**Kick-off: six-axis arc welding robot on a pedestal**

Small fabrication shops want to move repeat MIG/MAG work off their hand welders. They order from our catalogue and have no integrator. We will offer them a six-axis welding robot with its pedestal, wire feeder and torch. Plan for 300 a year. It is a mid-priced product: cost matters, but not at the expense of a steady seam.

**What it must do**
- Carry 6 kg at 1,438 mm, measured from the waist axis to the wrist centre. The load's centre may lie 100 mm ahead of the tool flange and 60 mm off its axis.
- Axis speeds from waist to flange: 175, 175, 185, 330, 360 and 600°/s.
- Waist swing of at least 290°, and elbow swing of at least 220°, to reach both sides of a positioner and fold up for transport.
- Return to a point within ±0.1 mm.
- Weld at 350 A with 1.0 mm wire.
- Hold its pose when power fails.

**Where it lives**
- Welding shops with dust, spatter and splashes: IP54.
- 220 V three-phase, with 3.65 kW of motors in total. The cabinet and welder are separate projects.
- Concrete floor, with 650 x 650 mm free for the stand.
- The robot's foot stands 450 to 600 mm above the floor, to suit common positioners.
- At most 280 kg complete, without cabinet, for a light shop crane.

**What it must fit**
- Tool flange to ISO 9409-1-40-4-M6.
- Some customers will put the arm on their own tables, which are drilled for four M16 bolts on a 270 mm square. The foot must fit these as well as our pedestal.

Processes and suppliers are open. Show me the weak spots with the design.

The designer's answer:

**What the load asks of each axis**

I start at the flange. Six kilograms 100 mm ahead of it and 60 mm off its axis give J6 6 × 9.81 × 0.06 = 3.5 N·m. With the flange 110 mm from the wrist centre, J5 sees 6 × 9.81 × 0.218 = 13 N·m, and so does J4 when the hand is bent square.

The shoulder is the hard one. I allow 16 kg for the upper arm, 16 for the elbow with its drives, 10 for forearm and wrist, and 6.5 for the feeder. Stretched out level, these and the payload give about 380 N·m at J2 and 135 N·m at J3. The masses are estimates until the first arm is weighed.

**Layout**

The links are 540 mm from shoulder to elbow, a 115 mm rise to the forearm's axis, and 780 mm to the wrist. The shoulder stands 110 mm ahead of the waist, so the reach is 110 + 540 + √(115² + 780²) = 1,438 mm.

The elbow could be driven from the turret through a parallel link. That would take about 8 kg of motor and reducer off the arm, or 8 × 9.81 × 0.54 = 42 N·m off J2. But a parallelogram locks at its dead centres, 180° apart, and I need 220°. The J3 drive therefore sits on the elbow, which swings 253°.

I would like the torch cable inside the forearm. It is 24 mm thick, and the hollow reducer that suits J4 has a 29 mm bore, which must also pass the two wrist leads, 7 and 6 mm thick. A larger reducer means a heavier elbow, so the cable hangs outside. A smooth plastic sleeve on the wrist lets it slide.

**Drives**

J1 and J2 each have a size 40 two-stage cycloidal reducer, and J3 has a size 20, all 121 to 1. Each has its own angular contact bearings, so it is also the joint. The 1 kW motor gives J1 3.18 × 121 × 0.8 = 308 N·m. J2's 1.5 kW motor could give 462, but the reducer's 412 is the limit. J3 is held to its reducer's 167.

The wrist uses strain wave units. J4 gets 0.64 × 87.5 × 0.7 = 39 N·m from 200 W; J5 is rated at 17 and J6 at 7, from 100 W each. The six motors add up to 3.65 kW, and all have spring-applied brakes.

J4's motor can't sit on its axis, because it would close the bore that the wrist's leads pass. It lies beside it and drives through a 56 to 32 tooth belt. J5's motor is 98 mm long; on the J5 axis it would stick out far beyond the 50 mm half-width of the fork. I put it across the fork 129 mm behind the wrist, with a belt under the near cover. J6's motor fits in the hand, directly behind its reducer.

**Keeping the forearm straight**

The J4 reducer's crossed roller bearing takes 258 N·m of tilt. With J1 and J2 at their peaks I estimate 385, so it can't carry the forearm alone. A fixed tube runs forward from the elbow, and a hollow shaft turns inside it, with a second bearing at the mouth, 233 mm further on. I estimate 2.2 kN there, against a static rating of 11.8, and at most 170 N·m left on the reducer. Both need a test.

**Twelve cables round the waist**

The J1 motor fills the middle of the turret, so the cables must go round it. There are four trunks, each 11 mm thick. At 7.5 diameters, one would roll in a loop 2 × 82.5 + 11 = 176 mm high, and there are only 130 mm between tray and deck. Split into three 5 mm cables, each trunk rolls at a 40 mm radius in 85 mm of height. An acetal ring carries the upper runs and follows at half the waist's speed. The price is that new loops mean taking the robot off its pedestal, to unbolt the turret from below and lift it off.

**Materials and processes**

At 300 a year, sand castings suit the large links; die casting tools would cost too much for so few. They ask for draft, mostly 1 to 1.5°, blended inside corners and 3 mm of stock on machined faces. Base and turret are ductile iron, since their weight doesn't load J2. The upper arm, elbow, fork and hand are A356. An iron upper arm with the same walls would weigh 7.1 / 2.7 = 2.6 times as much, and J2 has little torque to spare for it.

Most round pieces are turned: 6061 for nose and forearm tube, 7075 for the J4 shaft and flange. The elbow's front plate is milled; the other plates and the feeder's bracket are laser cut. The cable tray and belt guard are sintered from nylon powder, which needs no tool.

Each aluminium hub of the upper arm is clamped to its reducer through a steel disc. At J2, six M14 screws on a 72 mm circle, at 70 kN each and a friction of 0.15, hold 6 × 70 × 0.15 × 36 = 2,270 N·m against a peak of 1,029.

**The pedestal**

The foot has four 18 mm holes on the 270 mm square, so the arm fits a customer's table too. Our stand is a 180 mm square tube between a 580 mm floor plate and a cap. A separate top plate is faced on both sides and screwed on after welding, so the tall weldment never has to go on a mill.

Stopping an upright arm at J2's peak throws about 1 kN sideways, 2 m above the floor: 2 kN·m. Weight alone resists 247 × 9.81 × 0.29 = 700 N·m, so the plate must be anchored. It has four M16 anchors.

**Crashes and sealing**

J1 stops on a renewable polyurethane pad between two cast lugs, J2 and J3 on polyurethane buffers, each just past its limit. Whether pad and buffers absorb a crash at full speed is still to be worked out, then tested. Five covers have 1.5 mm rubber gaskets squeezed to 1.2, and a V-ring behind a skirt seals the waist.

**Assembly and service**

The turret gets its reducer and guide tubes first. It is lowered onto the base while the cables are laid in their loops, and the reducer is bolted from below. The base then goes on the pedestal, and the J1 motor drops in from above. Upper arm, elbow, J4 module and wrist follow as built groups, then feeder and torch. The conduit and its fittings are split, so plugs pass first and the fittings close round the cables. A pin through reamed holes sets the zeros of J1 to J3, and a blade in slots those of J4 to J6.

**Check against the brief**

- 6 kg at 1,438 mm: the reach is met. J4 to J6 have margin for the payload, and J3 carries 135 of 167 N·m; J2, at 380 of 412 N·m, has little, so the load is to be tested after weighing.
- Speeds: to be tested. They need 3,500 to 5,000 rpm, and the motors give their rated power at 3,000, so their torque at speed must first be checked on the maker's curves.
- Swings: the joints and their stops allow 330° at the waist and 253° at the elbow; whether the hanging leads follow all the way is to be tested.
- ±0.1 mm: to be tested.
- 350 A and 1.0 mm wire: torch and socket are rated for the current, the feed roll for the wire. Whether its π × 0.03 × 200 = 19 m/min keeps up at 350 A is to be tested; if not, it needs a faster gear. Handbooks give a 50 mm² lead about 285 A without pause, so for long seams lug and lead must grow to 70 mm²; how warm they run is to be tested.
- Holding on power failure: brakes on all six axes; to be tested at full stretch.
- IP54: to be tested on the arm; missed at the feeder, whose live stand is open.
- 220 V and 3.65 kW: met by the six axis motors; the feeder's 80 W motor runs on 24 V from the welder.
- Stand: met, at 580 mm square with the foot at 540 mm.
- Mass: met on estimate, at 247 kg.
- Tool flange and foot pattern: met, with four M6 on a 40 mm circle, a 25 mm recess and a 6 mm pin hole, and with four 18 mm holes on the 270 mm square.
- Cost: not costed.

Two weak spots stay open: J4 to J6 are limited by the controller alone, and need mechanical stops; the outside torch cable can snag, and needs a sprung hanger.

Two more are graver. The feeder's stand is live during welding and has no cover; it needs an insulating hood, closed to IP54, whose weight J2 must carry too. Its seals round the torch, the welding lead, the gas hose and the wire's conduit, and the way it opens to the rolls, are still to be worked out. The upper arm's root sees an estimated 44 MPa at J1's peak, where I expect the casting to endure 55, so it needs a fatigue test. That is a margin of only 1.25 against dropping the forearm; the root must be thickened until it sees at most 55 / 1.5 = 37 MPa. That takes 44 / 37 = 1.19 times the section modulus, and where the metal can go beside the conduit and the J2 screws is still to be worked out.

The model that follows has none of these changes yet; all, with the hood's splash test and the root's fatigue test, must be done before release.

design.py (build123d, millimetres) builds the pieces and their assembly, and ends with product, the parts list, where each made piece names the folder of its shop programs. Its other words: bodies: what moves as one, the first standing still; joins: how the copies of a body hold; joints: a tree, each at 0 in the pose drawn; lifts_off: kept on by its weight, or free to be pulled out; stops: copies that meet at the end of a range; couples: gears, screws, belts and cables; springs: their two ends; cables: drawn only; order: each copy with the way it comes from, and how far; show: about six seconds of the product at work; stands: false if it is held, hung or bolted down; mounted: what a wall, door or bench holds; in_place: wound, tied or threaded where it sits; yearly: how many are made in a year; spec: the ratings, loads, sizes and flows of such a product; turn: leaves its place by turning; drives: what moves each axis; tools: tool points with their payload; unit: two parts of one bought reducer or screw. Part 1 of 5:

FILE: design.py
"""Six-axis arc welding robot, 6 kg at 1438 mm, with pedestal, wire feeder and torch."""

import math
from collections import namedtuple
from functools import cache

from build123d import *


# ---------------------------------------------------------------- axes and pose
STAND_H = 540  # floor to the robot's foot
J2_OUT, J2_UP = 110, 410  # shoulder, from the middle of the foot
UPPER_L = 540  # J2 to J3
J4_UP = 115  # J3 to the forearm's axis
FORE_L = 780  # to the wrist centre
HAND_L = 110  # to the tool flange
POSE = {"J1": 15, "J2": 40, "J3": -13, "J4": -5, "J5": 58, "J6": 30}  # from arm upright, forearm level
LIMITS = {"J1": (-165, 165), "J2": (-75, 135), "J3": (-170, 83), "J4": (-180, 180), "J5": (-130, 130), "J6": (-360, 360)}

BASE = Pos(0, 0, STAND_H)
TURRET = BASE * Rot(0, 0, POSE["J1"])
CARRIER = BASE * Rot(0, 0, POSE["J1"] / 2)  # the bends of the waist's cable loops travel half as far as the turret
ARM = TURRET * Pos(J2_OUT, 0, J2_UP) * Rot(0, POSE["J2"], 0)
ELBOW = ARM * Pos(0, 0, UPPER_L) * Rot(0, POSE["J3"], 0)
FOREARM = ELBOW * Pos(0, 0, J4_UP) * Rot(POSE["J4"], 0, 0)
HAND = FOREARM * Pos(FORE_L, 0, 0) * Rot(0, POSE["J5"], 0)
TOOL = HAND * Pos(HAND_L, 0, 0) * Rot(POSE["J6"], 0, 0)

# ---------------------------------------------------------------- shop standards
PITCH = {3: 0.5, 4: 0.7, 5: 0.8, 6: 1, 8: 1.25, 10: 1.5, 14: 2, 16: 2}
TAP_DRILL = {3: 2.5, 4: 3.3, 5: 4.2, 6: 5, 8: 6.8, 10: 8.5}
CLEAR = {3: 3.4, 4: 4.5, 5: 5.5, 6: 6.6, 8: 9, 10: 11, 14: 15.5, 16: 18}
CAP_HEAD = {3: (5.5, 2.5), 4: (7, 3), 5: (8.5, 4), 6: (10, 5), 8: (13, 6), 10: (16, 8), 14: (21, 12), 16: (24, 14)}  # ISO 4762: head, key
COUNTERBORE = {3: 6, 4: 8, 5: 9.5, 6: 11, 8: 14.5, 10: 18, 14: 24}
STOCK = 3  # machining allowance on castings
DRAFT, BLEND = 1.5, 5  # of castings: degrees, and the radius of inside corners
LEAD = 0.5  # lead-in chamfer of seats and spigots
PLAY, WIDE_PLAY = 0.04, 0.12  # off the diameter of a spigot, and of one whose seat is milled
TIGHT = 0.08  # on the diameter of a pressed plastic tube
SNUG, SLIP = 0.03, 0.02  # on the diameter: a bearing's outer ring is pressed, its inner ring slides on and is bonded
FLOAT = 0.5  # between a supporting bearing and its shaft's shoulder, since the reducer locates the shaft
GASKET_T, GASKET_GAP = 1.5, 1.2  # sheet rubber of 40 Shore A under the covers, free and squeezed
FLUTE = 12  # an open slot for an M5 screw's head and key
ZERO_PIN, ZERO_KEY = 5, 3  # at zero, a gauge pin passes two reamed holes across J1, J2 and J3, and a blade two slots across J4, J5 and J6
X, Y, Z = Vector(1, 0, 0), Vector(0, 1, 0), Vector(0, 0, 1)
UP, DOWN = (Align.CENTER, Align.CENTER, Align.MIN), (Align.CENTER, Align.CENTER, Align.MAX)


def facing(origin, normal, x_dir=X):
    """A place on a face, with z pointing out of the work."""
    return Plane(origin, x_dir=x_dir, z_dir=normal).location


def side(y):
    """The sketch plane at y: its x and y are the link's x and z, and it faces -y."""
    return Plane.XZ.offset(-y)


def polar(radius, angle):
    return radius * math.cos(math.radians(angle)), radius * math.sin(math.radians(angle))


def ring(at, pcd, count, start=0):
    return [at * Pos(*polar(pcd / 2, start + 360 * k / count)) for k in range(count)]


def grid(at, xs, ys):
    return [at * Pos(x, y) for x in xs for y in ys]


def lifted(places, height):
    return [p * Pos(0, 0, height) for p in places]


def turned_over(places, depth=0):
    return [p * Pos(0, 0, -depth) * Rot(180, 0, 0) for p in places]


def sunk(d, depth):
    Cylinder(d / 2, depth, align=DOWN, mode=Mode.SUBTRACT)


def seat(d, depth):
    """A bore that fits, with its lead-in."""
    sunk(d, depth)
    Cone(d / 2 - LEAD, d / 2 + LEAD, 2 * LEAD, align=DOWN, mode=Mode.SUBTRACT)


def tapped(m, depth):
    sunk(m, depth)
    sunk(TAP_DRILL[m], depth + 3 * PITCH[m])


def zero_slot(depth):
    """Half of a wrist axis's zero mark: a slot that ends at its place and runs out along x."""
    flute(depth, ZERO_KEY)


def flute(height, width=FLUTE):
    with Locations((width, 0, 0)):
        Box(2 * width, width, height, align=UP, mode=Mode.SUBTRACT)
    Cylinder(width / 2, height, align=UP, mode=Mode.SUBTRACT)


def faced(width, length=None):
    """Takes the casting's stock off a round or square pad."""
    if length:
        Box(width, length, 3 * STOCK, align=UP, mode=Mode.SUBTRACT)
    else:
        Cylinder(width / 2, 3 * STOCK, align=UP, mode=Mode.SUBTRACT)


def pad(d, height):
    """A cast boss under a machined face, with its stock and draft."""
    with Locations((0, 0, STOCK)):
        Cone(d / 2 + (height + STOCK) * math.tan(math.radians(2 * DRAFT)), d / 2, height + STOCK, align=DOWN)


def gabled(face):
    """Leaves its stock on a face that stands along the pull, with draft to both sides of the parting, which lies along x."""
    with Locations(*[face * Pos(0, 0, STOCK + 1) * Rot(way * DRAFT, 0, 0) for way in (-1, 1)]):
        Box(200, 200, 20, align=UP, mode=Mode.SUBTRACT)


def section(*points, plane=Plane.XZ, rounds=()):
    """A closed outline; rounds: (corner's index, radius)."""
    left_turning = sum(a[0] * b[1] - a[1] * b[0] for a, b in zip(points, points[1:] + points[:1])) > 0
    with BuildSketch(plane) as outline:
        Polygon(*(points if left_turning else points[::-1]), align=None)
        for k, radius in rounds:
            fillet(outline.vertices().sort_by_distance(Vector(points[k]))[0], radius)
    return outline.sketch


def stepped(*steps):
    """The half section of a shaft or bore from (diameter, from, to)."""
    return [(d / 2, z) for d, z0, z1 in steps for z in (z0, z1)]


def circles(part, *where):
    """The part's round edges about its z axis at each (diameter, z)."""
    return [e for e in part.edges().filter_by(GeomType.CIRCLE) for d, z in where if abs(2 * e.radius - d) < 0.01 and (e.arc_center - Vector(0, 0, z)).length < 0.01]


def gasket(outline, opening, holes, m):
    with BuildPart() as sheet:
        with BuildSketch():
            add(outline)
            add(opening, mode=Mode.SUBTRACT)
            with Locations(*holes):
                Circle(CLEAR[m] / 2, mode=Mode.SUBTRACT)
        extrude(amount=GASKET_T)
    return sheet.part


# ---------------------------------------------------------------- bought drive parts, catalogue sizes
# Each kind of plug has a keyed nose of its own size, so that none goes into another's socket.
Plug = namedtuple("Plug", "nose body length")
LARGE_POWER, SMALL_POWER, ARM_POWER, WRIST_POWER, MICRO_POWER = Plug(20, 26, 28), Plug(16, 21, 20), Plug(22, 26, 28), Plug(13, 16, 18), Plug(9, 12, 12)
ENCODER, TRUNK_SIGNAL, WRIST_SIGNAL, MICRO_SIGNAL = Plug(11, 15, 16), Plug(15, 18, 20), Plug(10, 14, 16), Plug(7, 9, 12)
FEEDER_POWER = Plug(14, 19, 20)
SOCKET_H, SOCKET_WALL, PLUG_NOSE = 7, 2.5, 6
TRUNK_D, FLEX_D = 11, 5  # each of the waist's four trunks is three drag chain cables, rated for 7.5 diameters, which share a sheath above the loops
TREFOIL = FLEX_D / math.sqrt(3)  # from a trunk's middle to each of its cables

Servo = namedtuple("Servo", "frame flange pilot pcd m shaft shaft_l key stator brake encoder plug")
SERVO_1500 = Servo(100, 12, 95, 115, 8, 22, 45, 6, 125, 32, 28, LARGE_POWER)
SERVO_1000 = SERVO_1500._replace(stator=105)
SERVO_750 = Servo(80, 8, 70, 90, 6, 19, 35, 6, 90, 34, 26, SMALL_POWER)
SERVO_200 = Servo(60, 6, 50, 70, 4, 11, 30, 4, 58, 34, 24, SMALL_POWER)
SERVO_100 = Servo(40, 5, 30, 46, 4, 8, 25, 3, 50, 28, 20, None)
PILOT_L, PILOT_DEPTH = 3, 4  # a motor's pilot, and the recess for it
SHOULDER, SHOULDER_Z = 1.5, 3.5  # the step on a motor's shaft, and how far it stands from the motor's face
LEAD_OUTLET, LEAD_OUTLET_Z, LEAD_SPAN = (5, 12, 10), -38, 5  # of the smallest motors, whose flying leads leave along the frame, toward the encoder

# Two-stage cycloidal reducers; z runs from the case's seat toward the output.
Cycloid = namedtuple("Cycloid", "spigot spigot_l flange flange_t pcd m neck neck_z carrier pilot out pilot_l back out_pcd out_m gap hub seal module end_m dowel grease")
RV40 = Cycloid(160, 20, 190, 24, 175, 8, 156, 40, 128, 105, 52, 6, 24, 72, 14, 52, 35, 52, 1.5, 5, 10, 40)
RV20 = Cycloid(124, 16, 145, 20, 134, 6, 120, 33, 96, 80, 42, 5, 20, 54, 10, 42, 30, 47, 1.25, 4, 6, 15)
CASE_SCREWS, OUT_SCREWS, CASE_THREAD = 16, 6, 20
SUN_TEETH, PLANET_TEETH, RING_PINS = 12, 36, 40
RV_RATIO = 1 + RING_PINS * PLANET_TEETH // SUN_TEETH
SEAL_W, SEAL_DEPTH, GEAR_ROOM = 7, 12, 9  # the input seal under the motor's face, and how much wider than the gear's hub its hole is
CORD, CORD_GROOVE = 2.5, (2, 3.4)  # O-rings of the spigots; groove depth and width
GREASE_M, GREASE_THREAD, GREASE_DEPTH, PORT_RING, PORT_RECESS = 6, 8, 30, (6, 2), (10, 1.6)  # an O-ring lies round a grease way where it crosses a joint
BUFFER_D, BUFFER_L, BUFFER_M, BUFFER_STUD, BUFFER_THREAD = 32, 25, 8, 12, 14  # stop J2 and J3, against cast lugs
RIB_W, STOP_LUG, OVERRUN, EAR_D = 40, (30, 26), 1, 18  # the rib between two buffers, a lug, the degrees from a limit to it, and the ear for a zero pin
BONDED, BONDED_T = {4: (4.5, 7), 5: (5.7, 9), 8: (8.7, 14)}, 1  # seals under the heads of screws that stand in grease

# Strain wave units with crossed roller bearings; z runs from the seat toward the output.
Wave = namedtuple("Wave", "flange flange_z pcd count start m body body_z out_d out out_pcd out_count out_m shaft ratio")
WAVE_J4 = Wave(115, (0, 9), 102, 12, 15, 4, 90, (-27.5, 18), 76, 21, 57, 12, 4, 35, 50)  # its bearing takes 258 N m of tilt
WAVE_J5 = Wave(76, (-6, 0), 68, 8, 22.5, 3, 60, (-6, 16), 46, 20, 26, 8, 3, 8, 80)
WAVE_J6 = Wave(70, (0, 7), 62, 8, 22.5, 3, 48, (-16, 12), 42, 16, 16, 4, 4, 14, 50)
WAVE_THREAD, OUT_PILOT = 9, 2  # depth of the outputs' threads and of their pilots
J4_BORE, J4_INPUT, J4_INPUT_D, J4_INPUT_PCD, J4_INPUT_THREAD = 29, -33.5, 42, 35.5, 4.5
WAVE_SUNK = 3.5  # the heads of the J5 and J6 units' screws lie below their flanges
J5_STUB, J5_STUB_SEAT, J5_STUB_COLLAR = -17, -8, 12  # the end of the input shaft, and the shoulder that its pulley stops on
J6_RECESS, J6_END_M, J6_FLOOR, J6_ACCESS = 24, 3, 2, 7  # a screw draws the generator's floor against the end of the motor's shaft

BELT_PITCH, BELT_LAND, BELT_BACK, BELT_TOOTH = 3, 0.4, 0.8, 1.7  # HTD 3M
Belt = namedtuple("Belt", "driven motor width centres")  # teeth of the two pulleys
BELT_J4, BELT_J5 = Belt(56, 32, 9, 48), Belt(24, 24, 6, 129)
PULLEY_RIM = 1.5  # flange and side play
Bearing = namedtuple("Bearing", "bore outer width")
BEARING_J4, BEARING_J5 = Bearing(50, 72, 12), Bearing(50, 65, 7)
Dowel = namedtuple("Dowel", "d length pressed")  # ISO 2338; it is pressed so deep, and the rest slides into a hole that is a millimetre deeper
FOOT_DOWEL, PLATE_DOWEL, TUBE_DOWEL, CLAMP_DOWEL, WRIST_DOWEL = Dowel(10, 24, 14), Dowel(6, 20, 11), Dowel(5, 12, 7), Dowel(4, 12, 7), Dowel(3, 10, 5)
DRIVE_DOWEL, J5_DOWEL, J5_DOWEL_PCD = Dowel(4, 10, 6), Dowel(4, 8, 4), 32  # keep the screwed outputs of J4 and J5 from slipping
DOWEL_SLOT = 2  # on the pedestal, the second of two dowels slides into a slot, so much longer than wide, and fixes only the turn
DIAMOND_LAND, DIAMOND_PLAY, DIAMOND_FLANK = 0.25, 0.03, 30  # in the arm, diamond pins do this: the lands' width per mm of diameter, their play, the flanks' angle
DIAMOND_GRIP = 0.01  # their n6 shanks are so much over the reamed hole
FITTING_M, GLAND_M, LARGE_GLAND_M, FINE = 32, 20, 25, 1.5  # a split gland or fitting is closed round its cables once their plugs have passed its hole
CONDUIT_D, FITTING_L = 28, 40


def servo_holes(at, servo):
    return ring(at, servo.pcd, 4, 45)


def case_holes(at, rv):
    return ring(at, rv.pcd, CASE_SCREWS)


def output_holes(at, rv):
    return ring(at, rv.out_pcd, OUT_SCREWS)


def dowel_hole(at, rv):
    return at * Pos(0, rv.out_pcd / 2 + rv.dowel / 2)


def grease_hole(at, rv):
    """Grease goes in through the carrier and out on the motor's side, so that it passes all the gears and bearings."""
    return at * Pos(0, -rv.grease)


def dowel_room(dowel):
    sunk(dowel.d, dowel.length - dowel.pressed + 1)


def toward(place, point):
    """The place, turned so that its x points at the point."""
    return facing(place.position, place.z_axis.direction, point - place.position)


def dowel_pair(first, second):
    """The places of the round fit, and of the slot or diamond pin."""
    return first, toward(second, first.position)


def dowel_slot(place, dowel, depth):
    with BuildSketch(Plane(place)) as slot:
        SlotCenterToCenter(DOWEL_SLOT, dowel.d + PLAY)
    extrude(slot.sketch, -depth, mode=Mode.SUBTRACT)


def lug_places(seat, rest, limits, radius):
    """The middles of the two lugs that a rib's buffers meet; rest is the rib's angle on the seat at zero."""
    across = RIB_W / 2 + BUFFER_L + STOP_LUG[1] / 2
    return [seat * Rot(0, 0, rest + limit + way * OVERRUN) * Pos(radius, way * across) for limit, way in zip(sorted(limits), (-1, 1))]


def stop_lug(place, height, foot):
    """A cast lug from height above its place to foot below it."""
    with BuildPart() as lug:
        with BuildSketch(Plane(place).offset(height)):
            RectangleRounded(*STOP_LUG, 3)
        extrude(amount=-height - foot, taper=-1)
    return lug.part


def wave_holes(at, wave):
    return ring(at, wave.pcd, wave.count, wave.start)


def wave_output_holes(at, wave):
    return ring(at, wave.out_pcd, wave.out_count)


def j5_dowels(at):
    return ring(at, J5_DOWEL_PCD, 2, 180 / WAVE_J5.out_count)


def motor_on(at, rv):
    """The motor's face behind a reducer's seat, its shaft toward the reducer."""
    return at * Pos(0, 0, -rv.back - rv.gap)


def motor_seat(servo, rv):
    """Pilot recess, seal seat and shaft hole of a cycloidal drive's motor."""
    seat(servo.pilot, PILOT_DEPTH)
    with Locations((0, 0, -PILOT_DEPTH)):
        seat(rv.seal, SEAL_DEPTH - PILOT_DEPTH)
    sunk(rv.hub + GEAR_ROOM, rv.gap)


def cord_groove(d, z):
    with BuildSketch(Plane.XZ) as groove:
        with Locations((d / 2, z)):
            Rectangle(2 * CORD_GROOVE[0], CORD_GROOVE[1])
    revolve(groove.sketch, Axis.Z, mode=Mode.SUBTRACT)


# ---------------------------------------------------------------- pedestal
FLOOR_W, PLATE_T, ANCHOR_SPAN, ANCHOR_HOLE = 580, 20, 460, 20
COLUMN_W, COLUMN_WALL, COLUMN_R = 180, 8, 16
SKIM = 1  # faced off a rolled plate
TOP_T, ISLAND_Z, ISLAND_D = 18, PLATE_T - SKIM, 226  # the top plate is faced on both sides, round an island that lies in the base's hollow
CAP_W, CAP_T = 200, 24  # the top plate is screwed to a cap on the column, since the welded pedestal is too tall for the mill
CAP_M, CAP_PITCH, CAP_SEAT = 10, 65, 10
COLUMN_L = STAND_H - PLATE_T - CAP_T - TOP_T
FOOT_W, FOOT_T, FOOT_SPAN, FOOT_R, FOOT_M = 310, 20, 270, 20, 16  # nearly flush with the drum; four 18 mm holes
VENT_D, VENT_RIM = 60, 76  # the top plate's underside keeps a raw rim round the vent, by which it is clamped on the mill
ANCHORS = grid(Pos(0, 0, PLATE_T), *[(-ANCHOR_SPAN / 2, ANCHOR_SPAN / 2)] * 2)
FOOT_BOLTS = grid(Pos(0, 0, FOOT_T), *[(-FOOT_SPAN / 2, FOOT_SPAN / 2)] * 2)
FOOT_DOWELS = [Pos(way * 140, way * 104) for way in (1, -1)]
CAP_SCREWS = grid(Pos(), (-CAP_PITCH, 0, CAP_PITCH), (-CAP_PITCH, CAP_PITCH)) + grid(Pos(), (-CAP_PITCH, CAP_PITCH), (0,))
CAP_DOWELS = [Pos(way * CAP_PITCH, way * CAP_PITCH / 2) for way in (1, -1)]
FOOT_HOLE, FOOT_SLOT = dowel_pair(*turned_over(FOOT_DOWELS))
CAP_HOLE, CAP_SLOT = dowel_pair(*turned_over(CAP_DOWELS))
FOOT_ROOM = FOOT_DOWEL.length - FOOT_DOWEL.pressed + 1


def pedestal_plate(width, thick, holes, d, vent=VENT_D):
    with BuildPart() as plate:
        with BuildSketch():
            RectangleRounded(width, width, FOOT_R)
            Circle(vent / 2, mode=Mode.SUBTRACT)
        extrude(amount=thick)
        with Locations(*holes):
            Hole(d / 2)
    return plate.part


def make_floor_plate():
    return pedestal_plate(FLOOR_W, PLATE_T, ANCHORS, ANCHOR_HOLE)


def make_column_cap():
    """Three times as thick as the column's wall, and hardly wider, so that its weld doesn't draw it."""
    with BuildPart() as cap:
        add(pedestal_plate(CAP_W, CAP_T, CAP_SCREWS, CAP_M, VENT_RIM + 4))
        with Locations(*lifted(CAP_DOWELS, CAP_T)):
            sunk(FOOT_DOWEL.d, FOOT_DOWEL.pressed)
    return cap.part


def top_plate_blank():
    return pedestal_plate(FOOT_W, PLATE_T, FOOT_BOLTS, CLEAR[FOOT_M])


def make_top_plate():
    with BuildPart() as plate:
        add(top_plate_blank().moved(Pos(0, 0, -SKIM)))
        for z, stock, island in ((-SKIM, SKIM, VENT_RIM), (TOP_T, ISLAND_Z - TOP_T, ISLAND_D)):
            with BuildSketch(Plane.XY.offset(z)):
                Rectangle(FOOT_W, FOOT_W)
                Circle(island / 2, mode=Mode.SUBTRACT)
            extrude(amount=stock, mode=Mode.SUBTRACT)
        with Locations(*lifted(FOOT_DOWELS, TOP_T)):
            sunk(FOOT_DOWEL.d, FOOT_DOWEL.pressed)
        with Locations(*lifted(CAP_SCREWS, ISLAND_Z)):
            sunk(COUNTERBORE[CAP_M], ISLAND_Z - CAP_SEAT)
            sunk(CLEAR[CAP_M], ISLAND_Z)
        with Locations(CAP_HOLE):
            dowel_room(FOOT_DOWEL)
        dowel_slot(CAP_SLOT, FOOT_DOWEL, FOOT_ROOM)
    return plate.part


def make_column():
    with BuildPart() as column:
        with BuildSketch():
            RectangleRounded(COLUMN_W, COLUMN_W, COLUMN_R)
            RectangleRounded(COLUMN_W - 2 * COLUMN_WALL, COLUMN_W - 2 * COLUMN_WALL, COLUMN_R - COLUMN_WALL, mode=Mode.SUBTRACT)
        extrude(amount=COLUMN_L)
    return column.part


# ---------------------------------------------------------------- base
BASE_H, BASE_D, BASE_TOP_D = 152, 302, 290
V_SEAT_D, V_SEAT_Z, V_RING = 282, 146, (6.5, 9)  # a V-ring, so wide and high, stands on this step and rubs on the turret, behind its skirt
FOOT_SPOT = 32
FLOOR_Z = FOOT_T + 2  # the foot as cast, and the floor of the cable well
WELL_D = 270
FENCE_R, FENCE_T, FENCE_Z = 84, 6, 50  # a ring that stiffens the well's floor
TRAY_T, TRAY_RIM, TRAY_BORE, TRAY_OPEN = 1.5, 7, 189, 30  # a smooth tray lines the floor, but for so many degrees to each side of the rear
TRAY_Z = FLOOR_Z + TRAY_T
LOOP_BEND = 8 * FLEX_D  # twelve thin cables roll in two loops of this radius, six abreast
LOOP_R = [103 + k * (FLEX_D + 0.1) for k in range(6)]
LOOP_Z = (TRAY_Z + FLEX_D / 2, TRAY_Z + FLEX_D / 2 + 2 * LOOP_BEND)  # their lower and upper runs
LOOP_BENDS = (177, 132)  # degrees from the rear at which the left and right loops turn with J1 at zero; 83 more or less at its stops
CARRIER_R, CARRIER_WALL, CARRIER_PLAY, LIP_R, LIP_H = 97, 2.5, 0.5, (131.5, 133), 4  # a ring that turns in the tray carries the upper runs
CARRIER_TOP, HORN_R, CARRIER_NOTCH = LOOP_Z[1] - FLEX_D / 2 - CARRIER_PLAY, LOOP_BEND - 4, (117, 28)  # the notch passes J1's stop on the way in
HORN_Z, CARRIER_DRAFT = CARRIER_TOP - HORN_R, 0.7
SADDLE_R, SADDLE_ANGLE, FAN_ANGLE, SADDLE_H, SADDLE_THREAD = (107, 125), 36, 48, 12, 9  # saddles hold the loops' lower ends in threes, within reach of the connector window
SADDLE_W, SADDLE_Z = 12, LOOP_Z[0] + TREFOIL / 2
SADDLES = [Rot(0, 0, 180 - hand * SADDLE_ANGLE) * Pos(sum(SADDLE_R) / 2, 0, FLOOR_Z) for hand in (1, -1)]
J1_SEAT_Z = 102
J1_OUT_Z = J1_SEAT_Z - RV40.out
J1_POST_D, J1_HEAD_Z = 132, 20
PORT_X, PORT_W, PORT_H = -166, 202, 104  # connector box
WINDOW_W, WINDOW_H, WINDOW_Z = 152, 56, 62
PORT_FACE = facing((PORT_X, 0, WINDOW_Z), -X, -Y)
PORT_HOLES = grid(Pos(), (-92, -28, 28, 92), (-35, 35)) + grid(Pos(), (-92, 92), (0,))
PORT_SCREWS = [PORT_FACE * p for p in PORT_HOLES]
J1_POST = Pos(0, 0, J1_OUT_Z + RV40.pilot_l)
J1_OUTPUT = facing((0, 0, J1_OUT_Z), -Z)
J1_STOP_Z, J1_STOP = (119, 150), [(-140, -9.5), (-119, -8), (-119, 8), (-140, 9.5)]  # a lug on the well's rear wall
J1_ZERO_Z, J1_ZERO_DEPTH = 141.5, 10
J1_ZERO = facing((-BASE_TOP_D / 2 - 1, 0, J1_ZERO_Z), -X, -Y)
J1_DOWEL, PORT_THREAD, LIFTING_M = 14, 10, 10
UNDER_D, RELIEF_D, RELIEF = 106, 250, 6  # the underside is hollow, with room for the carrier screws' heads
LIFTING_HOLES = grid(Pos(0, 0, FLOOR_Z), (-100, 100), (-144, 144))  # for eye bolts
DRAIN_D, DRAINS = 9, ring(Pos(0, 0, FLOOR_Z), 224, 4, 20)  # let condensate out of the cable well into the column
EARTH, EARTH_PAD, EARTH_THREAD = Pos(*polar(118, 160), FLOOR_Z + 5) * Rot(0, 0, -110), 14, 11  # the protective earth's own screw
FEED_M, FEED_PITCH, FEED_THREAD, FEED_DEPTH, FEED_SPOT, FEED_WAY = 10, 1, 8, 94, 14, 4  # J1's grease goes in at the foot's edge
J1_FEED = facing((0, FOOT_W / 2 - 1, 13), Y)
J1_FEED_RING = turned_over([grease_hole(J1_OUTPUT, RV40)])[0]
J1_FEED_RISE = J1_FEED_RING.position - (J1_FEED * Pos(0, 0, 3 - FEED_DEPTH)).position
J1_FEED_WAY = facing(J1_FEED_RING.position, J1_FEED_RISE)


@cache
def base_pattern():
    with BuildPart() as base:
        with BuildSketch(Plane.XY.offset(-STOCK)):  # connector box
            with Locations((PORT_X - 2 * STOCK + 40, 0)):
                RectangleRounded(80, PORT_W + 4, 9)
        extrude(amount=PORT_H + STOCK, taper=DRAFT)
        fillet(base.faces().sort_by(Axis.Z)[-1].edges(), 5)
        top, post = BASE_H + STOCK, J1_POST.position.Z + STOCK
        revolve(section((0, -STOCK), (BASE_D / 2, -STOCK), (BASE_TOP_D / 2, top), (0, top)), Axis.Z)
        fillet(base.edges(Select.NEW).filter_by_position(Axis.Z, 0, top), BLEND)
        with BuildSketch(Plane.XY.offset(-STOCK)):  # foot
            RectangleRounded(FOOT_W, FOOT_W, FOOT_R)
        extrude(amount=FLOOR_Z + STOCK, taper=DRAFT)
        fillet(base.edges(Select.NEW).group_by(Axis.Z)[-1], 3)
        fence = [(FENCE_R - 1.2, FLOOR_Z), (FENCE_R, FENCE_Z), (FENCE_R + FENCE_T, FENCE_Z), (FENCE_R + FENCE_T + 1.2, FLOOR_Z)]
        well = [(0, post), (J1_POST_D / 2, post), (J1_POST_D / 2 + 2, FLOOR_Z), *fence, (WELL_D / 2, FLOOR_Z), (WELL_D / 2 + 2.5, top), (0, top)]
        revolve(section(*well, rounds=((2, 6), (3, 4), (4, 2), (5, 2), (6, 3), (7, 3))), Axis.Z, mode=Mode.SUBTRACT)
        extrude(section(*J1_STOP, plane=Plane.XY.offset(J1_STOP_Z[1]), rounds=((1, 2), (2, 2))), J1_STOP_Z[0] - J1_STOP_Z[1], taper=-1)
        fillet(base.edges(Select.NEW), 3)
        with Locations(EARTH):
            pad(EARTH_PAD, 6)
        fillet(base.edges(Select.NEW), 3)
    return base.part


def base_underside():
    with BuildPart() as room:
        under = [(RELIEF_D / 2 - 1, -20), (RELIEF_D / 2, -STOCK), (RELIEF_D / 2 - 1, RELIEF), (UNDER_D / 2 + 1, RELIEF), (UNDER_D / 2, J1_HEAD_Z - STOCK)]
        revolve(section((0, -20), *under, (0, J1_HEAD_Z - STOCK), rounds=((3, 3), (4, 3), (5, 4))), Axis.Z)
    return room.part


def base_window():
    with BuildPart() as window:
        with BuildSketch(Plane(PORT_FACE).offset(4 * STOCK)):
            RectangleRounded(WINDOW_W, WINDOW_H, 10)
        extrude(amount=-74)
    return window.part


def make_base():
    with BuildPart() as base:
        add(base_pattern())
        add([base_window(), base_underside()], mode=Mode.SUBTRACT)
        with Locations(facing((0, 0, 0), -Z), Pos(0, 0, BASE_H)):
            faced(2 * FOOT_W)
        step = [(V_SEAT_D / 2, V_SEAT_Z), (V_SEAT_D / 2, BASE_H - LEAD), (V_SEAT_D / 2 - LEAD, BASE_H), (BASE_D / 2, BASE_H), (BASE_D / 2, V_SEAT_Z)]
        revolve(section(*step), Axis.Z, mode=Mode.SUBTRACT)
        with Locations(FOOT_HOLE):
            dowel_room(FOOT_DOWEL)
        dowel_slot(FOOT_SLOT, FOOT_DOWEL, FOOT_ROOM)
        with Locations(J1_ZERO):
            sunk(ZERO_PIN, J1_ZERO_DEPTH)
        with Locations(PORT_FACE):
            faced(PORT_W + 10, 2 * PORT_H)
        with Locations(*FOOT_BOLTS):
            faced(FOOT_SPOT)
            sunk(CLEAR[FOOT_M], FOOT_T)
        with Locations(*LIFTING_HOLES):
            sunk(LIFTING_M, FLOOR_Z)
        with Locations(*DRAINS):
            sunk(DRAIN_D, FLOOR_Z)
        with Locations(J1_POST):
            faced(J1_POST_D + 4)
            seat(RV40.pilot, RV40.pilot_l)
        with Locations(*output_holes(facing((0, 0, 0), -Z), RV40)):
            sunk(COUNTERBORE[RV40.out_m], J1_HEAD_Z)
            sunk(CLEAR[RV40.out_m], J1_OUT_Z)
        with Locations(*turned_over([dowel_hole(J1_OUTPUT, RV40)])):
            sunk(RV40.dowel, J1_DOWEL)
        with Locations(J1_FEED):
            faced(FEED_SPOT)
            sunk(FEED_M, FEED_THREAD)
            sunk(FEED_M - FEED_PITCH, FEED_DEPTH)
        with Locations(J1_FEED_RING):
            sunk(*PORT_RECESS)
        with Locations(J1_FEED_WAY):
            sunk(FEED_WAY, J1_FEED_RISE.length)
        with Locations(*SADDLES):
            tapped(5, SADDLE_THREAD)
        with Locations(EARTH):
            faced(EARTH_PAD + 2)
            tapped(6, EARTH_THREAD)
        with Locations(*PORT_SCREWS):
            tapped(4, PORT_THREAD)
    return base.part


def make_cable_tray():
    """The loops' lower runs lie in it, and its inner rim is the carrier's journal."""
    bore, journal, rim = TRAY_BORE / 2, CARRIER_R - CARRIER_PLAY, FLOOR_Z + TRAY_RIM
    with BuildPart() as tray:
        inner = [(journal, TRAY_Z), (journal, rim - 1), (journal - 1, rim), (bore, rim), (bore, FLOOR_Z)]
        revolve(section(*inner, (LOOP_R[0] - 2, FLOOR_Z), (LOOP_R[0] - 2, TRAY_Z)), Axis.Z)
        track = [(journal, FLOOR_Z), (LIP_R[1] - 1, FLOOR_Z), (LIP_R[1], FLOOR_Z + 1), (LIP_R[1], rim), (LIP_R[0], rim), (LIP_R[0], TRAY_Z), (journal, TRAY_Z)]
        revolve(section(*track, plane=Plane.XZ.rotated((0, 0, TRAY_OPEN - 180))), Axis.Z, 360 - 2 * TRAY_OPEN)
        with Locations(*SADDLES):
            Hole(CLEAR[5] / 2)
    return tray.part


def carrier_wall(radius, z):
    """A corner of the carrier's ring, which widens upward by its draft."""
    return radius + (z - TRAY_Z) * math.tan(math.radians(CARRIER_DRAFT)), z


def carrier_ramp(height, reach=WELL_D / 2):
    """What lies under the carrier's shelf and its two horns, so high above the horns' axes."""
    with BuildPart() as ramp:
        revolve(section((0, HORN_Z), *stepped((2 * reach, HORN_Z, HORN_Z + height)), (0, HORN_Z + height), plane=Plane.XZ.rotated((0, 0, 180 - LOOP_BENDS[0]))), Axis.Z, sum(LOOP_BENDS))
        for hand, bend, forward in zip((1, -1), LOOP_BENDS, (Align.MAX, Align.MIN)):
            with BuildSketch(Plane.YZ.rotated((0, 0, 180 - hand * bend)).offset(TRAY_BORE / 2 - 6)):
                with Locations((0, HORN_Z)):
                    Circle(height)
                    Rectangle(height, height, align=(forward, Align.MIN), mode=Mode.INTERSECT)
            extrude(amount=reach / 2)
    return ramp.part


def make_loop_carrier():
    """A shelf under the upper runs, which falls away as a round horn inside each loop's bend; the cables draw it along by these. Greased."""
    web, under, lip = CARRIER_R + CARRIER_WALL, CARRIER_TOP - CARRIER_WALL, CARRIER_TOP + LIP_H
    lean = (lip - HORN_Z) * math.tan(math.radians(CARRIER_DRAFT))

    def band(*corners):
        return revolve(section(*corners), Axis.Z, mode=Mode.PRIVATE)

    with BuildPart() as carrier:
        edge = [(LIP_R[1] + 2 * lean, HORN_Z), (LIP_R[1] + lean, lip)]
        add(carrier_ramp(HORN_R) & band(carrier_wall(CARRIER_R, lip), carrier_wall(CARRIER_R, HORN_Z), *edge))
        add(carrier_ramp(HORN_R + LIP_H) & band((LIP_R[0] + lean, lip), (LIP_R[0], HORN_Z), *edge))
        hollow = carrier_ramp(HORN_R - CARRIER_WALL) - band((0, lip), (0, HORN_Z), carrier_wall(web, HORN_Z), carrier_wall(web, lip))
        corner = [e for e in hollow.edges() if (e @ 0.5).Z > HORN_Z + 1 and math.hypot((e @ 0.5).X, (e @ 0.5).Y) < LOOP_R[0]]
        add(hollow.solid().fillet(CARRIER_WALL / 2, corner), mode=Mode.SUBTRACT)
        add(band(*[carrier_wall(r, z) for r, z in ((CARRIER_R, TRAY_Z), (web, TRAY_Z), (web, HORN_Z), (CARRIER_R, HORN_Z))]))
        half = CARRIER_NOTCH[1] / 2
        flank = [(half, under - 1), (half, under + 1.5), (half + 18, lip + 0.5)]
        extrude(section(*flank, *[(-y, z) for y, z in flank[::-1]], plane=Plane.YZ.offset(-CARRIER_NOTCH[0])), 30, dir=-X, mode=Mode.SUBTRACT)
    return carrier.part


PORT_T, PORT_PLATE = 6, (196, 82)
Inlet = namedtuple("Inlet", "at cut flange holes")  # heavy-duty bulkhead housings of sizes 16 B and 6 B
POWER_INLET = Inlet(Pos(-30, 0, PORT_T), (82, 35), (113, 43), (103, 32))
SIGNAL_INLET = Inlet(Pos(56, 0, PORT_T) * Rot(0, 0, 90), (48, 35), (80, 43), (70, 32))
INLET_T, INLET_H, INLET_DEPTH = 4.5, 27, 16
INLET_BACK = PORT_X - GASKET_GAP - PORT_T + INLET_DEPTH


def inlet_holes(at, inlet):
    return grid(at, *[(-v / 2, v / 2) for v in inlet.holes])


INLET_SCREWS = [p for inlet in (POWER_INLET, SIGNAL_INLET) for p in inlet_holes(inlet.at, inlet)]


def make_connector_plate():
    with BuildPart() as plate:
        with BuildSketch():
            RectangleRounded(*PORT_PLATE, 5)
        extrude(amount=PORT_T)
        for inlet in (POWER_INLET, SIGNAL_INLET):
            with Locations(inlet.at):
                Box(*inlet.cut, PORT_T, align=DOWN, mode=Mode.SUBTRACT)
        with Locations(*lifted(PORT_HOLES, PORT_T)):
            sunk(CLEAR[4], PORT_T)
        with Locations(*INLET_SCREWS):
            sunk(4, PORT_T)
    return plate.part


def make_connector_gasket():
    return gasket(RectangleRounded(*PORT_PLATE, 5), RectangleRounded(WINDOW_W, WINDOW_H, 10), PORT_HOLES, 4)


# ---------------------------------------------------------------- turret
DECK_D, DECK_Z, DECK_TOP = 306, BASE_H + 1, 183
SKIRT_Z, SKIRT_R, SEAL_TRACK, SEAL_TRACK_Z = 137, 148.5, 12, V_SEAT_Z + V_RING[1]  # the skirt overlaps the base; behind it lies the V-ring's track
SKIRT_ZERO = facing((-DECK_D / 2, 0, J1_ZERO_Z), -X, -Y)
GATE_FLAT, GATE_SPOT = facing((0, DECK_D / 2 + 19, DECK_Z), -Z), (64, 40)  # where the casting's gate is milled off
BLADE_T, BLADE_END = 20, 133  # J1's moving stop hangs under the deck's front
BLADE = [(90, -29), (117, -BLADE_T / 2), (BLADE_END, -BLADE_T / 2), (BLADE_END, BLADE_T / 2), (117, BLADE_T / 2), (90, 29)]
STOP_PAD, STOP_CHEEK, STOP_FLOOR, STOP_THREAD = facing((125.5, 0, J1_STOP_Z[0]), -Z), (13, 12), 3, 14
J1_HUB_D, J1_BOSS_D, J1_BOSS_Z, MOTOR_HOLE = 194, 170, 204, 106
J1_SEAT = facing((0, 0, J1_SEAT_Z), -Z)
J1_MOTOR = motor_on(J1_SEAT, RV40) * Rot(0, 0, -90)
ADAPTER_D, ADAPTER_T, ADAPTER_PCD, ADAPTER_SUNK, ADAPTER_THREAD = 150, 25, 128, 9, 18
ADAPTER_CORD = 8  # an O-ring on the rim
ADAPTER_SCREWS = ring(J1_MOTOR, ADAPTER_PCD, 4)
GUIDE_D, GUIDE_IN, GUIDE_FREE, GUIDE_OUT, GUIDE_BORE, GUIDE_R = 16, 14, 17.5, 26, 12.5, 108  # tubes lead the four cables past the stop
GUIDE_ANGLES, GUIDE_SPOT = (72, 56, -8, 4), 18  # degrees from the rear: J2's power, J1's power, the arm's power, all signals
GUIDES = [facing((*polar(GUIDE_R, 180 - angle), DECK_Z + 1), -Z) for angle in GUIDE_ANGLES]
GUIDE_MOUTH = GUIDES[0].position.Z - GUIDE_OUT
LOOP_RISE, LOOP_ENDS = GUIDE_MOUTH - LOOP_Z[1] - TREFOIL / 2, ((22, -10), (28, 20))  # inner and outer trunk gather so many degrees before their tubes, and slant toward them
DECK_GLANDS, GLAND_THREAD = [Pos(p.position.X, p.position.Y, DECK_TOP) for p in GUIDES[:2]], 10
WALL_NEAR, WALL_FAR, RING_D = -84, -54, 200
WALL = [(-100, DECK_Z + 8), (-100, 285), (-62, 372), (37, 478), (J2_OUT, J2_UP), (156, 330), (156, 244), (108, 196), (108, DECK_Z + 8)]
WALL_RECESS = [(-88, 288), (-51, 364), (-22, 394), (6, 342)]
BUTTRESS_X, BUTTRESS_T = 104, 18
BUTTRESS = [(WALL_FAR - 5, DECK_TOP - 4), (WALL_FAR - 5, 335), (WALL_FAR + 12, 335), (44, 204), (44, DECK_TOP - 4)]
J2_SEAT_Y = -88
J2_SEAT = facing((J2_OUT, J2_SEAT_Y, J2_UP), -Y)
J2_MOTOR = motor_on(J2_SEAT, RV40) * Rot(0, 0, 180)
J2_BOSS = 106
J2_RIB_ANGLE, J2_STOP_R, J2_ZERO_R, J2_EAR_T = 7, 117, 108, 18  # the arm's rib leans forward by so many degrees
J2_LUGS = lug_places(J2_SEAT, 90 - J2_RIB_ANGLE, [-limit for limit in LIMITS["J2"]], J2_STOP_R)
J2_ZERO = J2_SEAT * Pos(*polar(J2_ZERO_R, 90 - J2_RIB_ANGLE), J2_SEAT_Y - WALL_NEAR + 0.5) * Rot(0, 0, -J2_RIB_ANGLE)
BOX_BACK, BOX_FRONT, BOX_TOP, BOX_FAR, LID_Y, LID_DEPTH = -156, -58, 270, 36, -112, 48
LID_Z = DECK_TOP + 4
LID = [(BOX_BACK, LID_Z), (BOX_BACK, 242), (-124, BOX_TOP), (-32, BOX_TOP), (34, 204), (56, 204), (56, LID_Z)]
LID_ROOM = [(-143, 199), (-143, 236), (-119, 257), (-38, 257), (20, 199)]
LID_FACE = facing((0, LID_Y, 0), -Y)
LID_PAD_SIZE, LID_THREAD, JUNCTION_THREAD, BOX_WALL = (230, 90), 12, 8, 10
LID_PAD = LID_FACE * Pos(-50, LID_Z - 1 + LID_PAD_SIZE[1] / 2)
LID_SCREWS = [LID_FACE * Pos(*p) for p in ((-149, 194), (-149, 238), (-84, 263), (-66, 193), (42, 195))]
BOX_GLANDS = grid(facing((0, BOX_FAR, 0), Y, -X), (86, 124), (222,))
GUIDE_DEPTH = LID_ROOM[0][1] - DECK_Z
GROMMETS = [Pos(p.position.X, p.position.Y, LID_ROOM[0][1]) for p in GUIDES[2:]]
LID_ROOM_DEPTH = 42
JUNCTION = facing((-35, LID_Y - STOCK + LID_ROOM_DEPTH, 221), -Y)
JUNCTION_SCREWS = grid(JUNCTION, (4,), (-10, 10))
J1_GREASE = Pos(*polar(67, 68), J1_BOSS_Z)


def grease_port():
    sunk(GREASE_M, GREASE_THREAD)
    sunk(TAP_DRILL[GREASE_M], GREASE_DEPTH)


J2_GREASE = J2_SEAT * Rot(0, 0, 101.25) * Pos(RING_D / 2, 0, -23) * Rot(0, 90, 0)  # between two case screws


@cache
def turret_deck():
    with BuildPart() as deck:
        low, hub, rim, inside = J1_SEAT_Z - STOCK, J1_HUB_D / 2, DECK_D / 2, SKIRT_R - STOCK
        skirt = [(inside - 0.5, DECK_Z), (inside, SKIRT_Z), (rim - 0.4, SKIRT_Z), (rim, DECK_Z)]
        profile = [(0, low), (hub, low), (hub + 1.5, DECK_Z), *skirt, (rim - 1, DECK_TOP), (0, DECK_TOP)]
        revolve(section(*profile, rounds=((2, 3), (3, 3), (7, 5))), Axis.Z)
        extrude(section(*BLADE, plane=Plane.XY.offset(DECK_Z), rounds=((1, 4), (2, 2), (3, 2), (4, 4))), J1_STOP_Z[0] - DECK_Z, taper=1)
    return deck.part


@cache
def turret_casting():
    with BuildPart() as turret:
        with BuildSketch(side(WALL_FAR)):  # shoulder wall
            add(section(*WALL, plane=Plane.XY, rounds=((1, 60), (2, 160), (6, 60), (7, 12))))
            with Locations((J2_OUT, J2_UP)):
                Circle(RING_D / 2)
        extrude(amount=WALL_FAR - WALL_NEAR)
        fillet([edge for k in (0, -1) for edge in turret.faces().sort_by(Axis.Y)[k].edges().sort_by(Axis.Z)[1:]], 3)
        extrude(section(*WALL_RECESS, plane=side(WALL_NEAR), rounds=[(k, 8) for k in range(4)]), -12, taper=20, mode=Mode.SUBTRACT)
        fillet(turret.faces().filter_by(Plane.XZ).sort_by(Axis.Y)[1].edges(), 3)
        with BuildSketch(Plane(J2_MOTOR).offset(-STOCK)):  # J2 motor's boss
            RectangleRounded(J2_BOSS, J2_BOSS, 8)
        extrude(amount=J2_MOTOR.position.Y + STOCK - WALL_FAR + 1)
        fillet(turret.edges(Select.NEW), BLEND)
        with BuildSketch(Plane.XY.offset(DECK_TOP - 1)):  # the wall swells toward its foot
            with Locations((20, WALL_NEAR + 2)):
                Ellipse(80, 25)
        with BuildSketch(Plane.XY.offset(340)):
            with Locations((22, WALL_NEAR + 4)):
                Ellipse(16, 3)
        loft()
        with Locations((0, 0, DECK_TOP - 4)):  # J1 motor's boss
            Cone(J1_BOSS_D / 2 + 4, J1_BOSS_D / 2 - 4, J1_BOSS_Z - DECK_TOP + 4, align=UP)
        fillet(turret.edges(Select.NEW).filter_by_position(Axis.Z, DECK_TOP, J2_UP), BLEND)
        extrude(section(*BUTTRESS, plane=Plane.YZ.offset(BUTTRESS_X), rounds=((2, 10), (3, 10))), BUTTRESS_T, dir=X)
        fillet(turret.edges(Select.NEW).filter_by_position(Axis.Z, DECK_TOP, J2_UP), BLEND)
        add(turret_deck())
        fillet(turret.edges(Select.NEW), BLEND)
        outline = [(x, z - 12 * (z == LID_Z)) for x, z in LID]
        extrude(section(*outline, plane=side(WALL_NEAR + 12), rounds=((1, 10), (2, 10), (3, 10), (4, 6), (5, 5))), WALL_NEAR + 12 - LID_Y + STOCK, dir=-Y)
        rear = [*outline[:3], (BOX_FRONT, BOX_TOP), (BOX_FRONT, outline[0][1])]
        extrude(section(*rear, plane=side(BOX_FAR), rounds=((1, 10), (2, 10), (3, 6))), BOX_FAR - WALL_NEAR - 12, dir=-Y)  # junction box
        with Locations(J2_SEAT):
            pad(RV40.flange + 2, 6)
        add([stop_lug(place, BUFFER_D, 20) for place in J2_LUGS])
        with BuildSketch(Plane(J2_ZERO)):  # ear for the zero pin
            with Locations((0, -EAR_D / 2)):
                SlotCenterToCenter(EAR_D, EAR_D, rotation=90)
        extrude(amount=-J2_EAR_T)
        add(turret_rooms(), mode=Mode.SUBTRACT)
    return turret.part


def turret_rooms():
    """What the cores leave hollow: the junction box and the bores of J1 and J2."""
    with BuildPart() as rooms:
        deep = [*LID_ROOM[:3], (BOX_FRONT - BOX_WALL, LID_ROOM[2][1]), (BOX_FRONT - BOX_WALL, LID_ROOM[0][1])]
        extrude(section(*deep, plane=side(BOX_FAR - BOX_WALL), rounds=[(k, 6) for k in range(5)]), BOX_FAR - BOX_WALL - LID_Y, dir=-Y)
        fillet(rooms.faces().sort_by(Axis.Y)[-1].edges(), 3)
        extrude(section(*LID_ROOM, plane=side(LID_Y - STOCK), rounds=[(k, 6) for k in range(5)]), LID_ROOM_DEPTH, dir=Y)
        with BuildSketch(Plane.XY.offset(DECK_Z)):
            RectangleRounded(MOTOR_HOLE, MOTOR_HOLE, 5)
        extrude(amount=100)
        j1 = stepped((RV40.spigot - 2 * STOCK, 0, RV40.back), (ADAPTER_D - 2 * STOCK, RV40.back, RV40.back + RV40.gap))
        j2 = stepped((RV40.spigot - 2 * STOCK, 0, RV40.back + 2), (70, RV40.back + 2, 58), (RV40.hub + 3, 58, 90))
        for at, bore in ((J1_SEAT, j1), (J2_SEAT, j2)):
            plane = Plane(at * Pos(0, 0, STOCK) * Rot(-90, 0, 0))
            revolve(section((0, 0), *bore, (0, bore[-1][1]), plane=plane, rounds=((2, 3), (4, 3))), at.z_axis)
    return rooms.part

def make_turret():
    with BuildPart() as turret:
        add(turret_casting())
        with Locations(J1_SEAT, J2_SEAT):
            faced(RV40.flange + 10)
            seat(RV40.spigot, RV40.back + 2)
        with Locations(*case_holes(J1_SEAT, RV40), *case_holes(J2_SEAT, RV40)):
            tapped(RV40.m, CASE_THREAD)
        with Locations(J1_SEAT * Pos(0, 0, -RV40.back - 2)):
            seat(ADAPTER_D, RV40.gap - 2)
        with Locations(*ADAPTER_SCREWS):
            tapped(8, ADAPTER_THREAD)
        track = [(SKIRT_R - SEAL_TRACK, SKIRT_Z), (SKIRT_R, SKIRT_Z), (SKIRT_R, SEAL_TRACK_Z), (SKIRT_R - SEAL_TRACK, SEAL_TRACK_Z)]
        revolve(section(*track), Axis.Z, mode=Mode.SUBTRACT)
        with Locations(GATE_FLAT):
            Box(*GATE_SPOT, DECK_Z - SKIRT_Z, align=UP, mode=Mode.SUBTRACT)
        with Locations(*GUIDES):
            faced(GUIDE_SPOT)
            sunk(GUIDE_D, GUIDE_DEPTH)
        with Locations(*DECK_GLANDS):
            sunk(GLAND_M, GLAND_THREAD)
            sunk(GLAND_M - FINE, GLAND_THREAD + 3 * FINE)
        with Locations(STOP_PAD):
            tapped(5, STOP_THREAD)
        with Locations(SKIRT_ZERO):
            sunk(ZERO_PIN, DECK_D / 2 - SKIRT_R + 1)
        with Locations(J2_ZERO):
            sunk(ZERO_PIN, J2_EAR_T)
        with Locations(*turned_over([J2_MOTOR])):
            faced(J2_BOSS + 4, J2_BOSS + 4)
            motor_seat(SERVO_1500, RV40)
        with Locations(*turned_over(servo_holes(J2_MOTOR, SERVO_1500))):
            tapped(SERVO_1500.m, 2 * SERVO_1500.m)
        with Locations(LID_PAD):
            faced(*LID_PAD_SIZE)
        with Locations(*LID_SCREWS):
            tapped(5, LID_THREAD)
        with Locations(*JUNCTION_SCREWS):
            tapped(4, JUNCTION_THREAD)
        with Locations(*BOX_GLANDS):
            sunk(GLAND_M, BOX_WALL)
        with Locations(J1_GREASE, J2_GREASE):
            grease_port()
    return turret.part


def make_j1_adapter():
    """Carries the J1 motor and its seal; z from the motor's face."""
    with BuildPart() as adapter:
        Cylinder((ADAPTER_D - WIDE_PLAY) / 2, ADAPTER_T, align=UP)
        chamfer(adapter.edges().filter_by(GeomType.CIRCLE), LEAD)
        cord_groove(ADAPTER_D, ADAPTER_CORD)
        with Locations(Rot(180, 0, 0)):
            motor_seat(SERVO_1000, RV40)
        top = Pos(0, 0, ADAPTER_T)
        with Locations(*ring(top, ADAPTER_PCD, 4)):
            sunk(COUNTERBORE[8], ADAPTER_SUNK)
            sunk(CLEAR[8], ADAPTER_T)
        with Locations(*turned_over(servo_holes(Pos(), SERVO_1000))):
            tapped(SERVO_1000.m, 2 * SERVO_1000.m)
        with Locations(ADAPTER_PORT):
            sunk(TAP_DRILL[GREASE_M], ADAPTER_T)
            sunk(*PORT_RECESS)
    return adapter.part


ADAPTER_PORT = facing((J1_MOTOR.inverse() * J1_GREASE).position.project_to_plane(Plane.XY), -Z)
J1_GUIDE = ((GUIDE_D + TIGHT, -GUIDE_IN, 0), (GUIDE_FREE, 0, GUIDE_OUT))


def make_j1_guide_tube():
    with BuildPart() as guide:
        revolve(section(*stepped(*J1_GUIDE), (GUIDE_BORE / 2, GUIDE_OUT), (GUIDE_BORE / 2, -GUIDE_IN)), Axis.Z)
        chamfer(circles(guide.part, J1_GUIDE[0][:2], J1_GUIDE[1][::2]), LEAD)
    return guide.part


LID_WALL, LID_SEAT = 5, 10
LID_ROUNDS = ((0, 5), (1, 10), (2, 10), (3, 10), (4, 6), (5, 5), (6, 5))
LID_RIM_FACE, LID_SPOT, POST_SPOT = facing((-50, 228, 0), -Z), 38, 10
LID_LOCAL = [LID_FACE.inverse() * p for p in LID_SCREWS]
LID_FLUTES = [p * Pos(0, 0, LID_SEAT) * Rot(0, 0, a) for p, a in zip(LID_LOCAL, (225, 155, 90, 270))]
LID_FITTING, LID_FITTING_THREAD = facing((6, 229, LID_DEPTH / 2 - 1), (1, 1, 0), Z), 14
BOARD_L, BOARD_W, BOARD_T, BOARD_HOLES, BOARD_THREAD = 84, 42, 1.6, (76, 34), 8
BOARD_HOLE, BOARD_PLUG = 3.2, (26, 8)
HOLDER_Y, HOLDER_PINS, HOLDER_HOLE, HOLDER_HOLES = -9, 52, 2.64, ((-23.25, 6), (23.25, -6))  # Keystone 2460, for an AA cell
BOARD_POST = 13
BOARD = facing((-88, 228, LID_DEPTH - BOARD_POST), -Z)
BOARD_SCREWS = grid(BOARD, *[(-v / 2, v / 2) for v in BOARD_HOLES])


@cache
def lid_body():
    with BuildPart() as body:
        extrude(section(*LID, plane=Plane.XY.offset(-STOCK), rounds=LID_ROUNDS), LID_DEPTH + STOCK, taper=DRAFT)
        fillet(body.faces().sort_by(Axis.Z)[-1].edges(), 3)
    return body.part


def lid_hollow(z=-STOCK):
    with BuildSketch(Plane.XY.offset(z)) as hollow:
        Polygon((-149, 194), (22, 194), (22, 201), (-40, 263), (-121, 263), (-149, 239), align=None)
        with Locations(*[p.position for p in LID_LOCAL[:-1]]):
            Circle(10, mode=Mode.SUBTRACT)
        fillet(hollow.vertices(), 3)
    return hollow.sketch


@cache
def lid_casting():
    """The junction lid; x and y are the turret's x and z, its rim lies on z = 0."""
    with BuildPart() as lid:
        add(lid_body())
        extrude(lid_hollow(), LID_DEPTH + STOCK - LID_WALL, taper=DRAFT, mode=Mode.SUBTRACT)
        fillet(lid.faces().filter_by(Plane.XY).sort_by(Axis.Z)[-2].edges(), 2.5)
        with Locations(*BOARD_SCREWS):
            pad(9, BOARD_POST - 4)
        fillet(lid.edges(Select.NEW), 2)
    return lid.part


def make_junction_lid():
    with BuildPart() as lid:
        add(lid_casting())
        with Locations(LID_RIM_FACE):
            faced(240, 100)
        with Locations(*LID_FLUTES):
            flute(LID_DEPTH)
        with Locations(LID_LOCAL[-1] * Pos(0, 0, LID_DEPTH)):
            sunk(COUNTERBORE[5], LID_DEPTH - LID_SEAT)
        with Locations(*lifted(LID_LOCAL, LID_SEAT)):
            sunk(CLEAR[5], LID_SEAT)
        with Locations(*BOARD_SCREWS):
            faced(POST_SPOT)
            tapped(3, BOARD_THREAD)
        with Locations(LID_FITTING):
            faced(LID_SPOT)
            sunk(FITTING_M, LID_FITTING_THREAD)
    return lid.part


def make_lid_gasket():
    return gasket(section(*LID, plane=Plane.XY, rounds=LID_ROUNDS), lid_hollow(0), LID_LOCAL, 5)


def make_battery_board():
    with BuildPart() as board:
        with BuildSketch():
            Rectangle(BOARD_L, BOARD_W)
            with GridLocations(*BOARD_HOLES, 2, 2):
                Circle(BOARD_HOLE / 2, mode=Mode.SUBTRACT)
            with Locations(*[(x, HOLDER_Y + y) for x, y in HOLDER_HOLES]):
                Circle(HOLDER_HOLE / 2, mode=Mode.SUBTRACT)
        extrude(amount=BOARD_T)
    return board.part


STOP_PAD_SIZE = (STOP_CHEEK[0], BLADE_T + 2 * STOP_CHEEK[1], J1_STOP_Z[1] - J1_STOP_Z[0] + STOP_FLOOR)


def make_stop_pad():
    """Saddles J1's moving stop from below, with a cheek for each way; it is renewed after a crash."""
    with BuildPart() as saddle:
        with Locations((0, 0, STOP_FLOOR)):
            Box(*STOP_PAD_SIZE, align=DOWN)
            sunk(CLEAR[5], STOP_FLOOR)
        Box(STOP_CHEEK[0], BLADE_T, STOP_PAD_SIZE[2], align=DOWN, mode=Mode.SUBTRACT)
    return saddle.part


# ---------------------------------------------------------------- upper arm: z runs from J2 to J3, its open side faces -y
J3_SEAT_Y = -62
ARM_J2 = facing((0, J2_SEAT_Y - RV40.out, 0), -Y)  # the reducers' output faces
ARM_J3 = facing((0, J3_SEAT_Y - RV20.out, UPPER_L), -Y)
ARM_BACK, ARM_RIM, ARM_FACE = -137, -176, -205
ARM_ROWS = [(ARM_BACK, 74, 58, 7000), (-158, 73, 57, 6000), (-180, 66, 52, 4200), (ARM_FACE, 42, 38, 5000)]  # y, hub radii, flank radius
ARM_ROOM = [(ARM_BACK - 10, 63, 47, 7000), (-174, 58, 44, 4600), (ARM_FACE + 8, 39, 33, 5000)]
TUNNEL, SCOOPS = (112, 404), ((110, 16), (52, 9))  # its mouths; length and rise of the walls that lead up to each
ARM_WAY = [(-90, 136, -159, -230), (0, 136, -159, -230), (64, 62, -159, -202), (92, 50, -157, -196), (110, 52, -156, -190), (130, 54, -155, -190), (290, 120, -146, -203)]  # z, width, floor and roof
ARM_WAY += [(400, 120, -146, -203), (450, 66, -151, -210), (495, 66, -151, -210), (UPPER_L, 110, -151, -210), (UPPER_L + 70, 110, -151, -210)]
ARM_J2_WEB, ARM_J3_WEB = 20, 20  # under the screw heads
ARM_SUNK, ARM_DOWEL = 34, 12
ARM_J2_PAD, ARM_J3_BOSS, ARM_J2_POCKET, ARM_J3_POCKET = 136, 106, 100, 74
FIXING_D, FIXING_DEPTH = 6.6, 24  # hold the casting on the mill's plate, and drain the tunnel
FIXING_HOLES = [facing((way * x, ARM_BACK, z), Y) for x, z in ((12, 81), (24, 479)) for way in (-1, 1)]
Rib = namedtuple("Rib", "hub y start crest ramp buffer zero")  # carries an axis's two buffers; radii of its ends, the buffers and the zero pin
J2_RIB = Rib(Rot(0, J2_RIB_ANGLE, 0), J2_SEAT_Y, 101, 134, 200, J2_STOP_R, J2_ZERO_R)
J3_RIB = Rib(Pos(0, 0, UPPER_L) * Rot(0, 180, 0), -72, 76, 110, 200, 93, 92)
ARM_ZEROS, ARM_ZERO_DEPTH = [rib.hub * facing((0, rib.y, rib.zero), Y) for rib in (J2_RIB, J3_RIB)], 8
BUFFERS = [rib.hub * Pos(way * RIB_W / 2, rib.y, rib.buffer) * Rot(0, 0, way * DRAFT) * facing((0, -BUFFER_D / 2, 0), X * way, Y) for rib in (J2_RIB, J3_RIB) for way in (1, -1)]
ARM_GREASE = [grease_hole(at, rv) * Pos(0, 0, web) for at, rv, web in ((ARM_J2, RV40, ARM_J2_WEB), (ARM_J3, RV20, ARM_J3_WEB))]
ARM_BUMP, ARM_BUMP_SIZE = (62, 200), (16, 22, 18)  # a small boss on the front edge
DISC_T, NIPPLE_HOLE = 4, 11  # steel discs spread the carrier screws' load on the aluminium


def arm_outline(y, low, high, flank):
    """Two hubs joined by hollow flanks that touch both."""
    z = (UPPER_L**2 + (flank + low) ** 2 - (flank + high) ** 2) / (2 * UPPER_L)
    centre, top = Vector(math.sqrt((flank + low) ** 2 - z**2), z), Vector(0, UPPER_L)
    a, b = centre.normalized() * low, top + (centre - top).normalized() * high
    waist = centre + ((a + b) / 2 - centre).normalized() * flank
    a2, b2, waist2 = (Vector(-p.X, p.Y) for p in (a, b, waist))
    with BuildSketch(side(y)) as outline:
        with BuildLine():
            ThreePointArc(a, waist, b)
            ThreePointArc(b, (0, UPPER_L + high), b2)
            ThreePointArc(b2, waist2, a2)
            ThreePointArc(a2, (0, -low), a)
        make_face()
    return outline.sketch


@cache
def arm_pattern():
    with BuildPart() as arm:
        loft([arm_outline(*row) for row in ARM_ROWS])
        fillet(arm.faces().sort_by(Axis.Y)[0].edges(), 8)
        with Locations(*turned_over([ARM_J2], RV40.pilot_l)):
            pad(ARM_J2_PAD, 4)
        fillet(arm.edges(Select.NEW), 2.5)
        for hub, y, start, crest, ramp, *_ in (J2_RIB, J3_RIB):
            spread = 2 * (y - ARM_BACK + 1) * math.tan(math.radians(DRAFT))
            with BuildSketch(Plane(hub * side(ARM_BACK - 1).location)):
                with Locations((0, (start - spread / 2 + ramp) / 2)):
                    RectangleRounded(RIB_W + spread, ramp - start + spread / 2, 4)
            with BuildSketch(Plane(hub * side(y).location)):
                with Locations((0, (start + crest) / 2)):
                    RectangleRounded(RIB_W, crest - start, 4)
            loft()
            fillet(arm.edges(Select.NEW), BLEND)
        with Locations(*turned_over([ARM_J3], RV20.pilot_l)):
            pad(ARM_J3_BOSS, 39)
        fillet(arm.edges(Select.NEW), 2.5)
        with BuildSketch(side(ARM_BACK)):
            with Locations(ARM_BUMP):
                RectangleRounded(*ARM_BUMP_SIZE[:2], 6)
        extrude(amount=ARM_BUMP_SIZE[2], taper=4 * DRAFT)
    return arm.part


@cache
def arm_thickening():
    """Walls and floor grow thick toward both ends, where the box opens into a channel, and the roof toward J2's end only."""
    with BuildPart() as way:
        for z, width, floor, roof in ARM_WAY:
            with BuildSketch(Plane.XY.offset(z)):
                with Locations((0, (floor + roof) / 2)):
                    RectangleRounded(width, floor - roof, 15)
        loft(ruled=True)
    with BuildPart() as thickening:
        with Locations((0, ARM_BACK, ARM_WAY[0][0] + 1)):
            Box(200, 200, ARM_WAY[-1][0] - ARM_WAY[0][0] - 2, align=UP)
        add(way.part, mode=Mode.SUBTRACT)
    return thickening.part
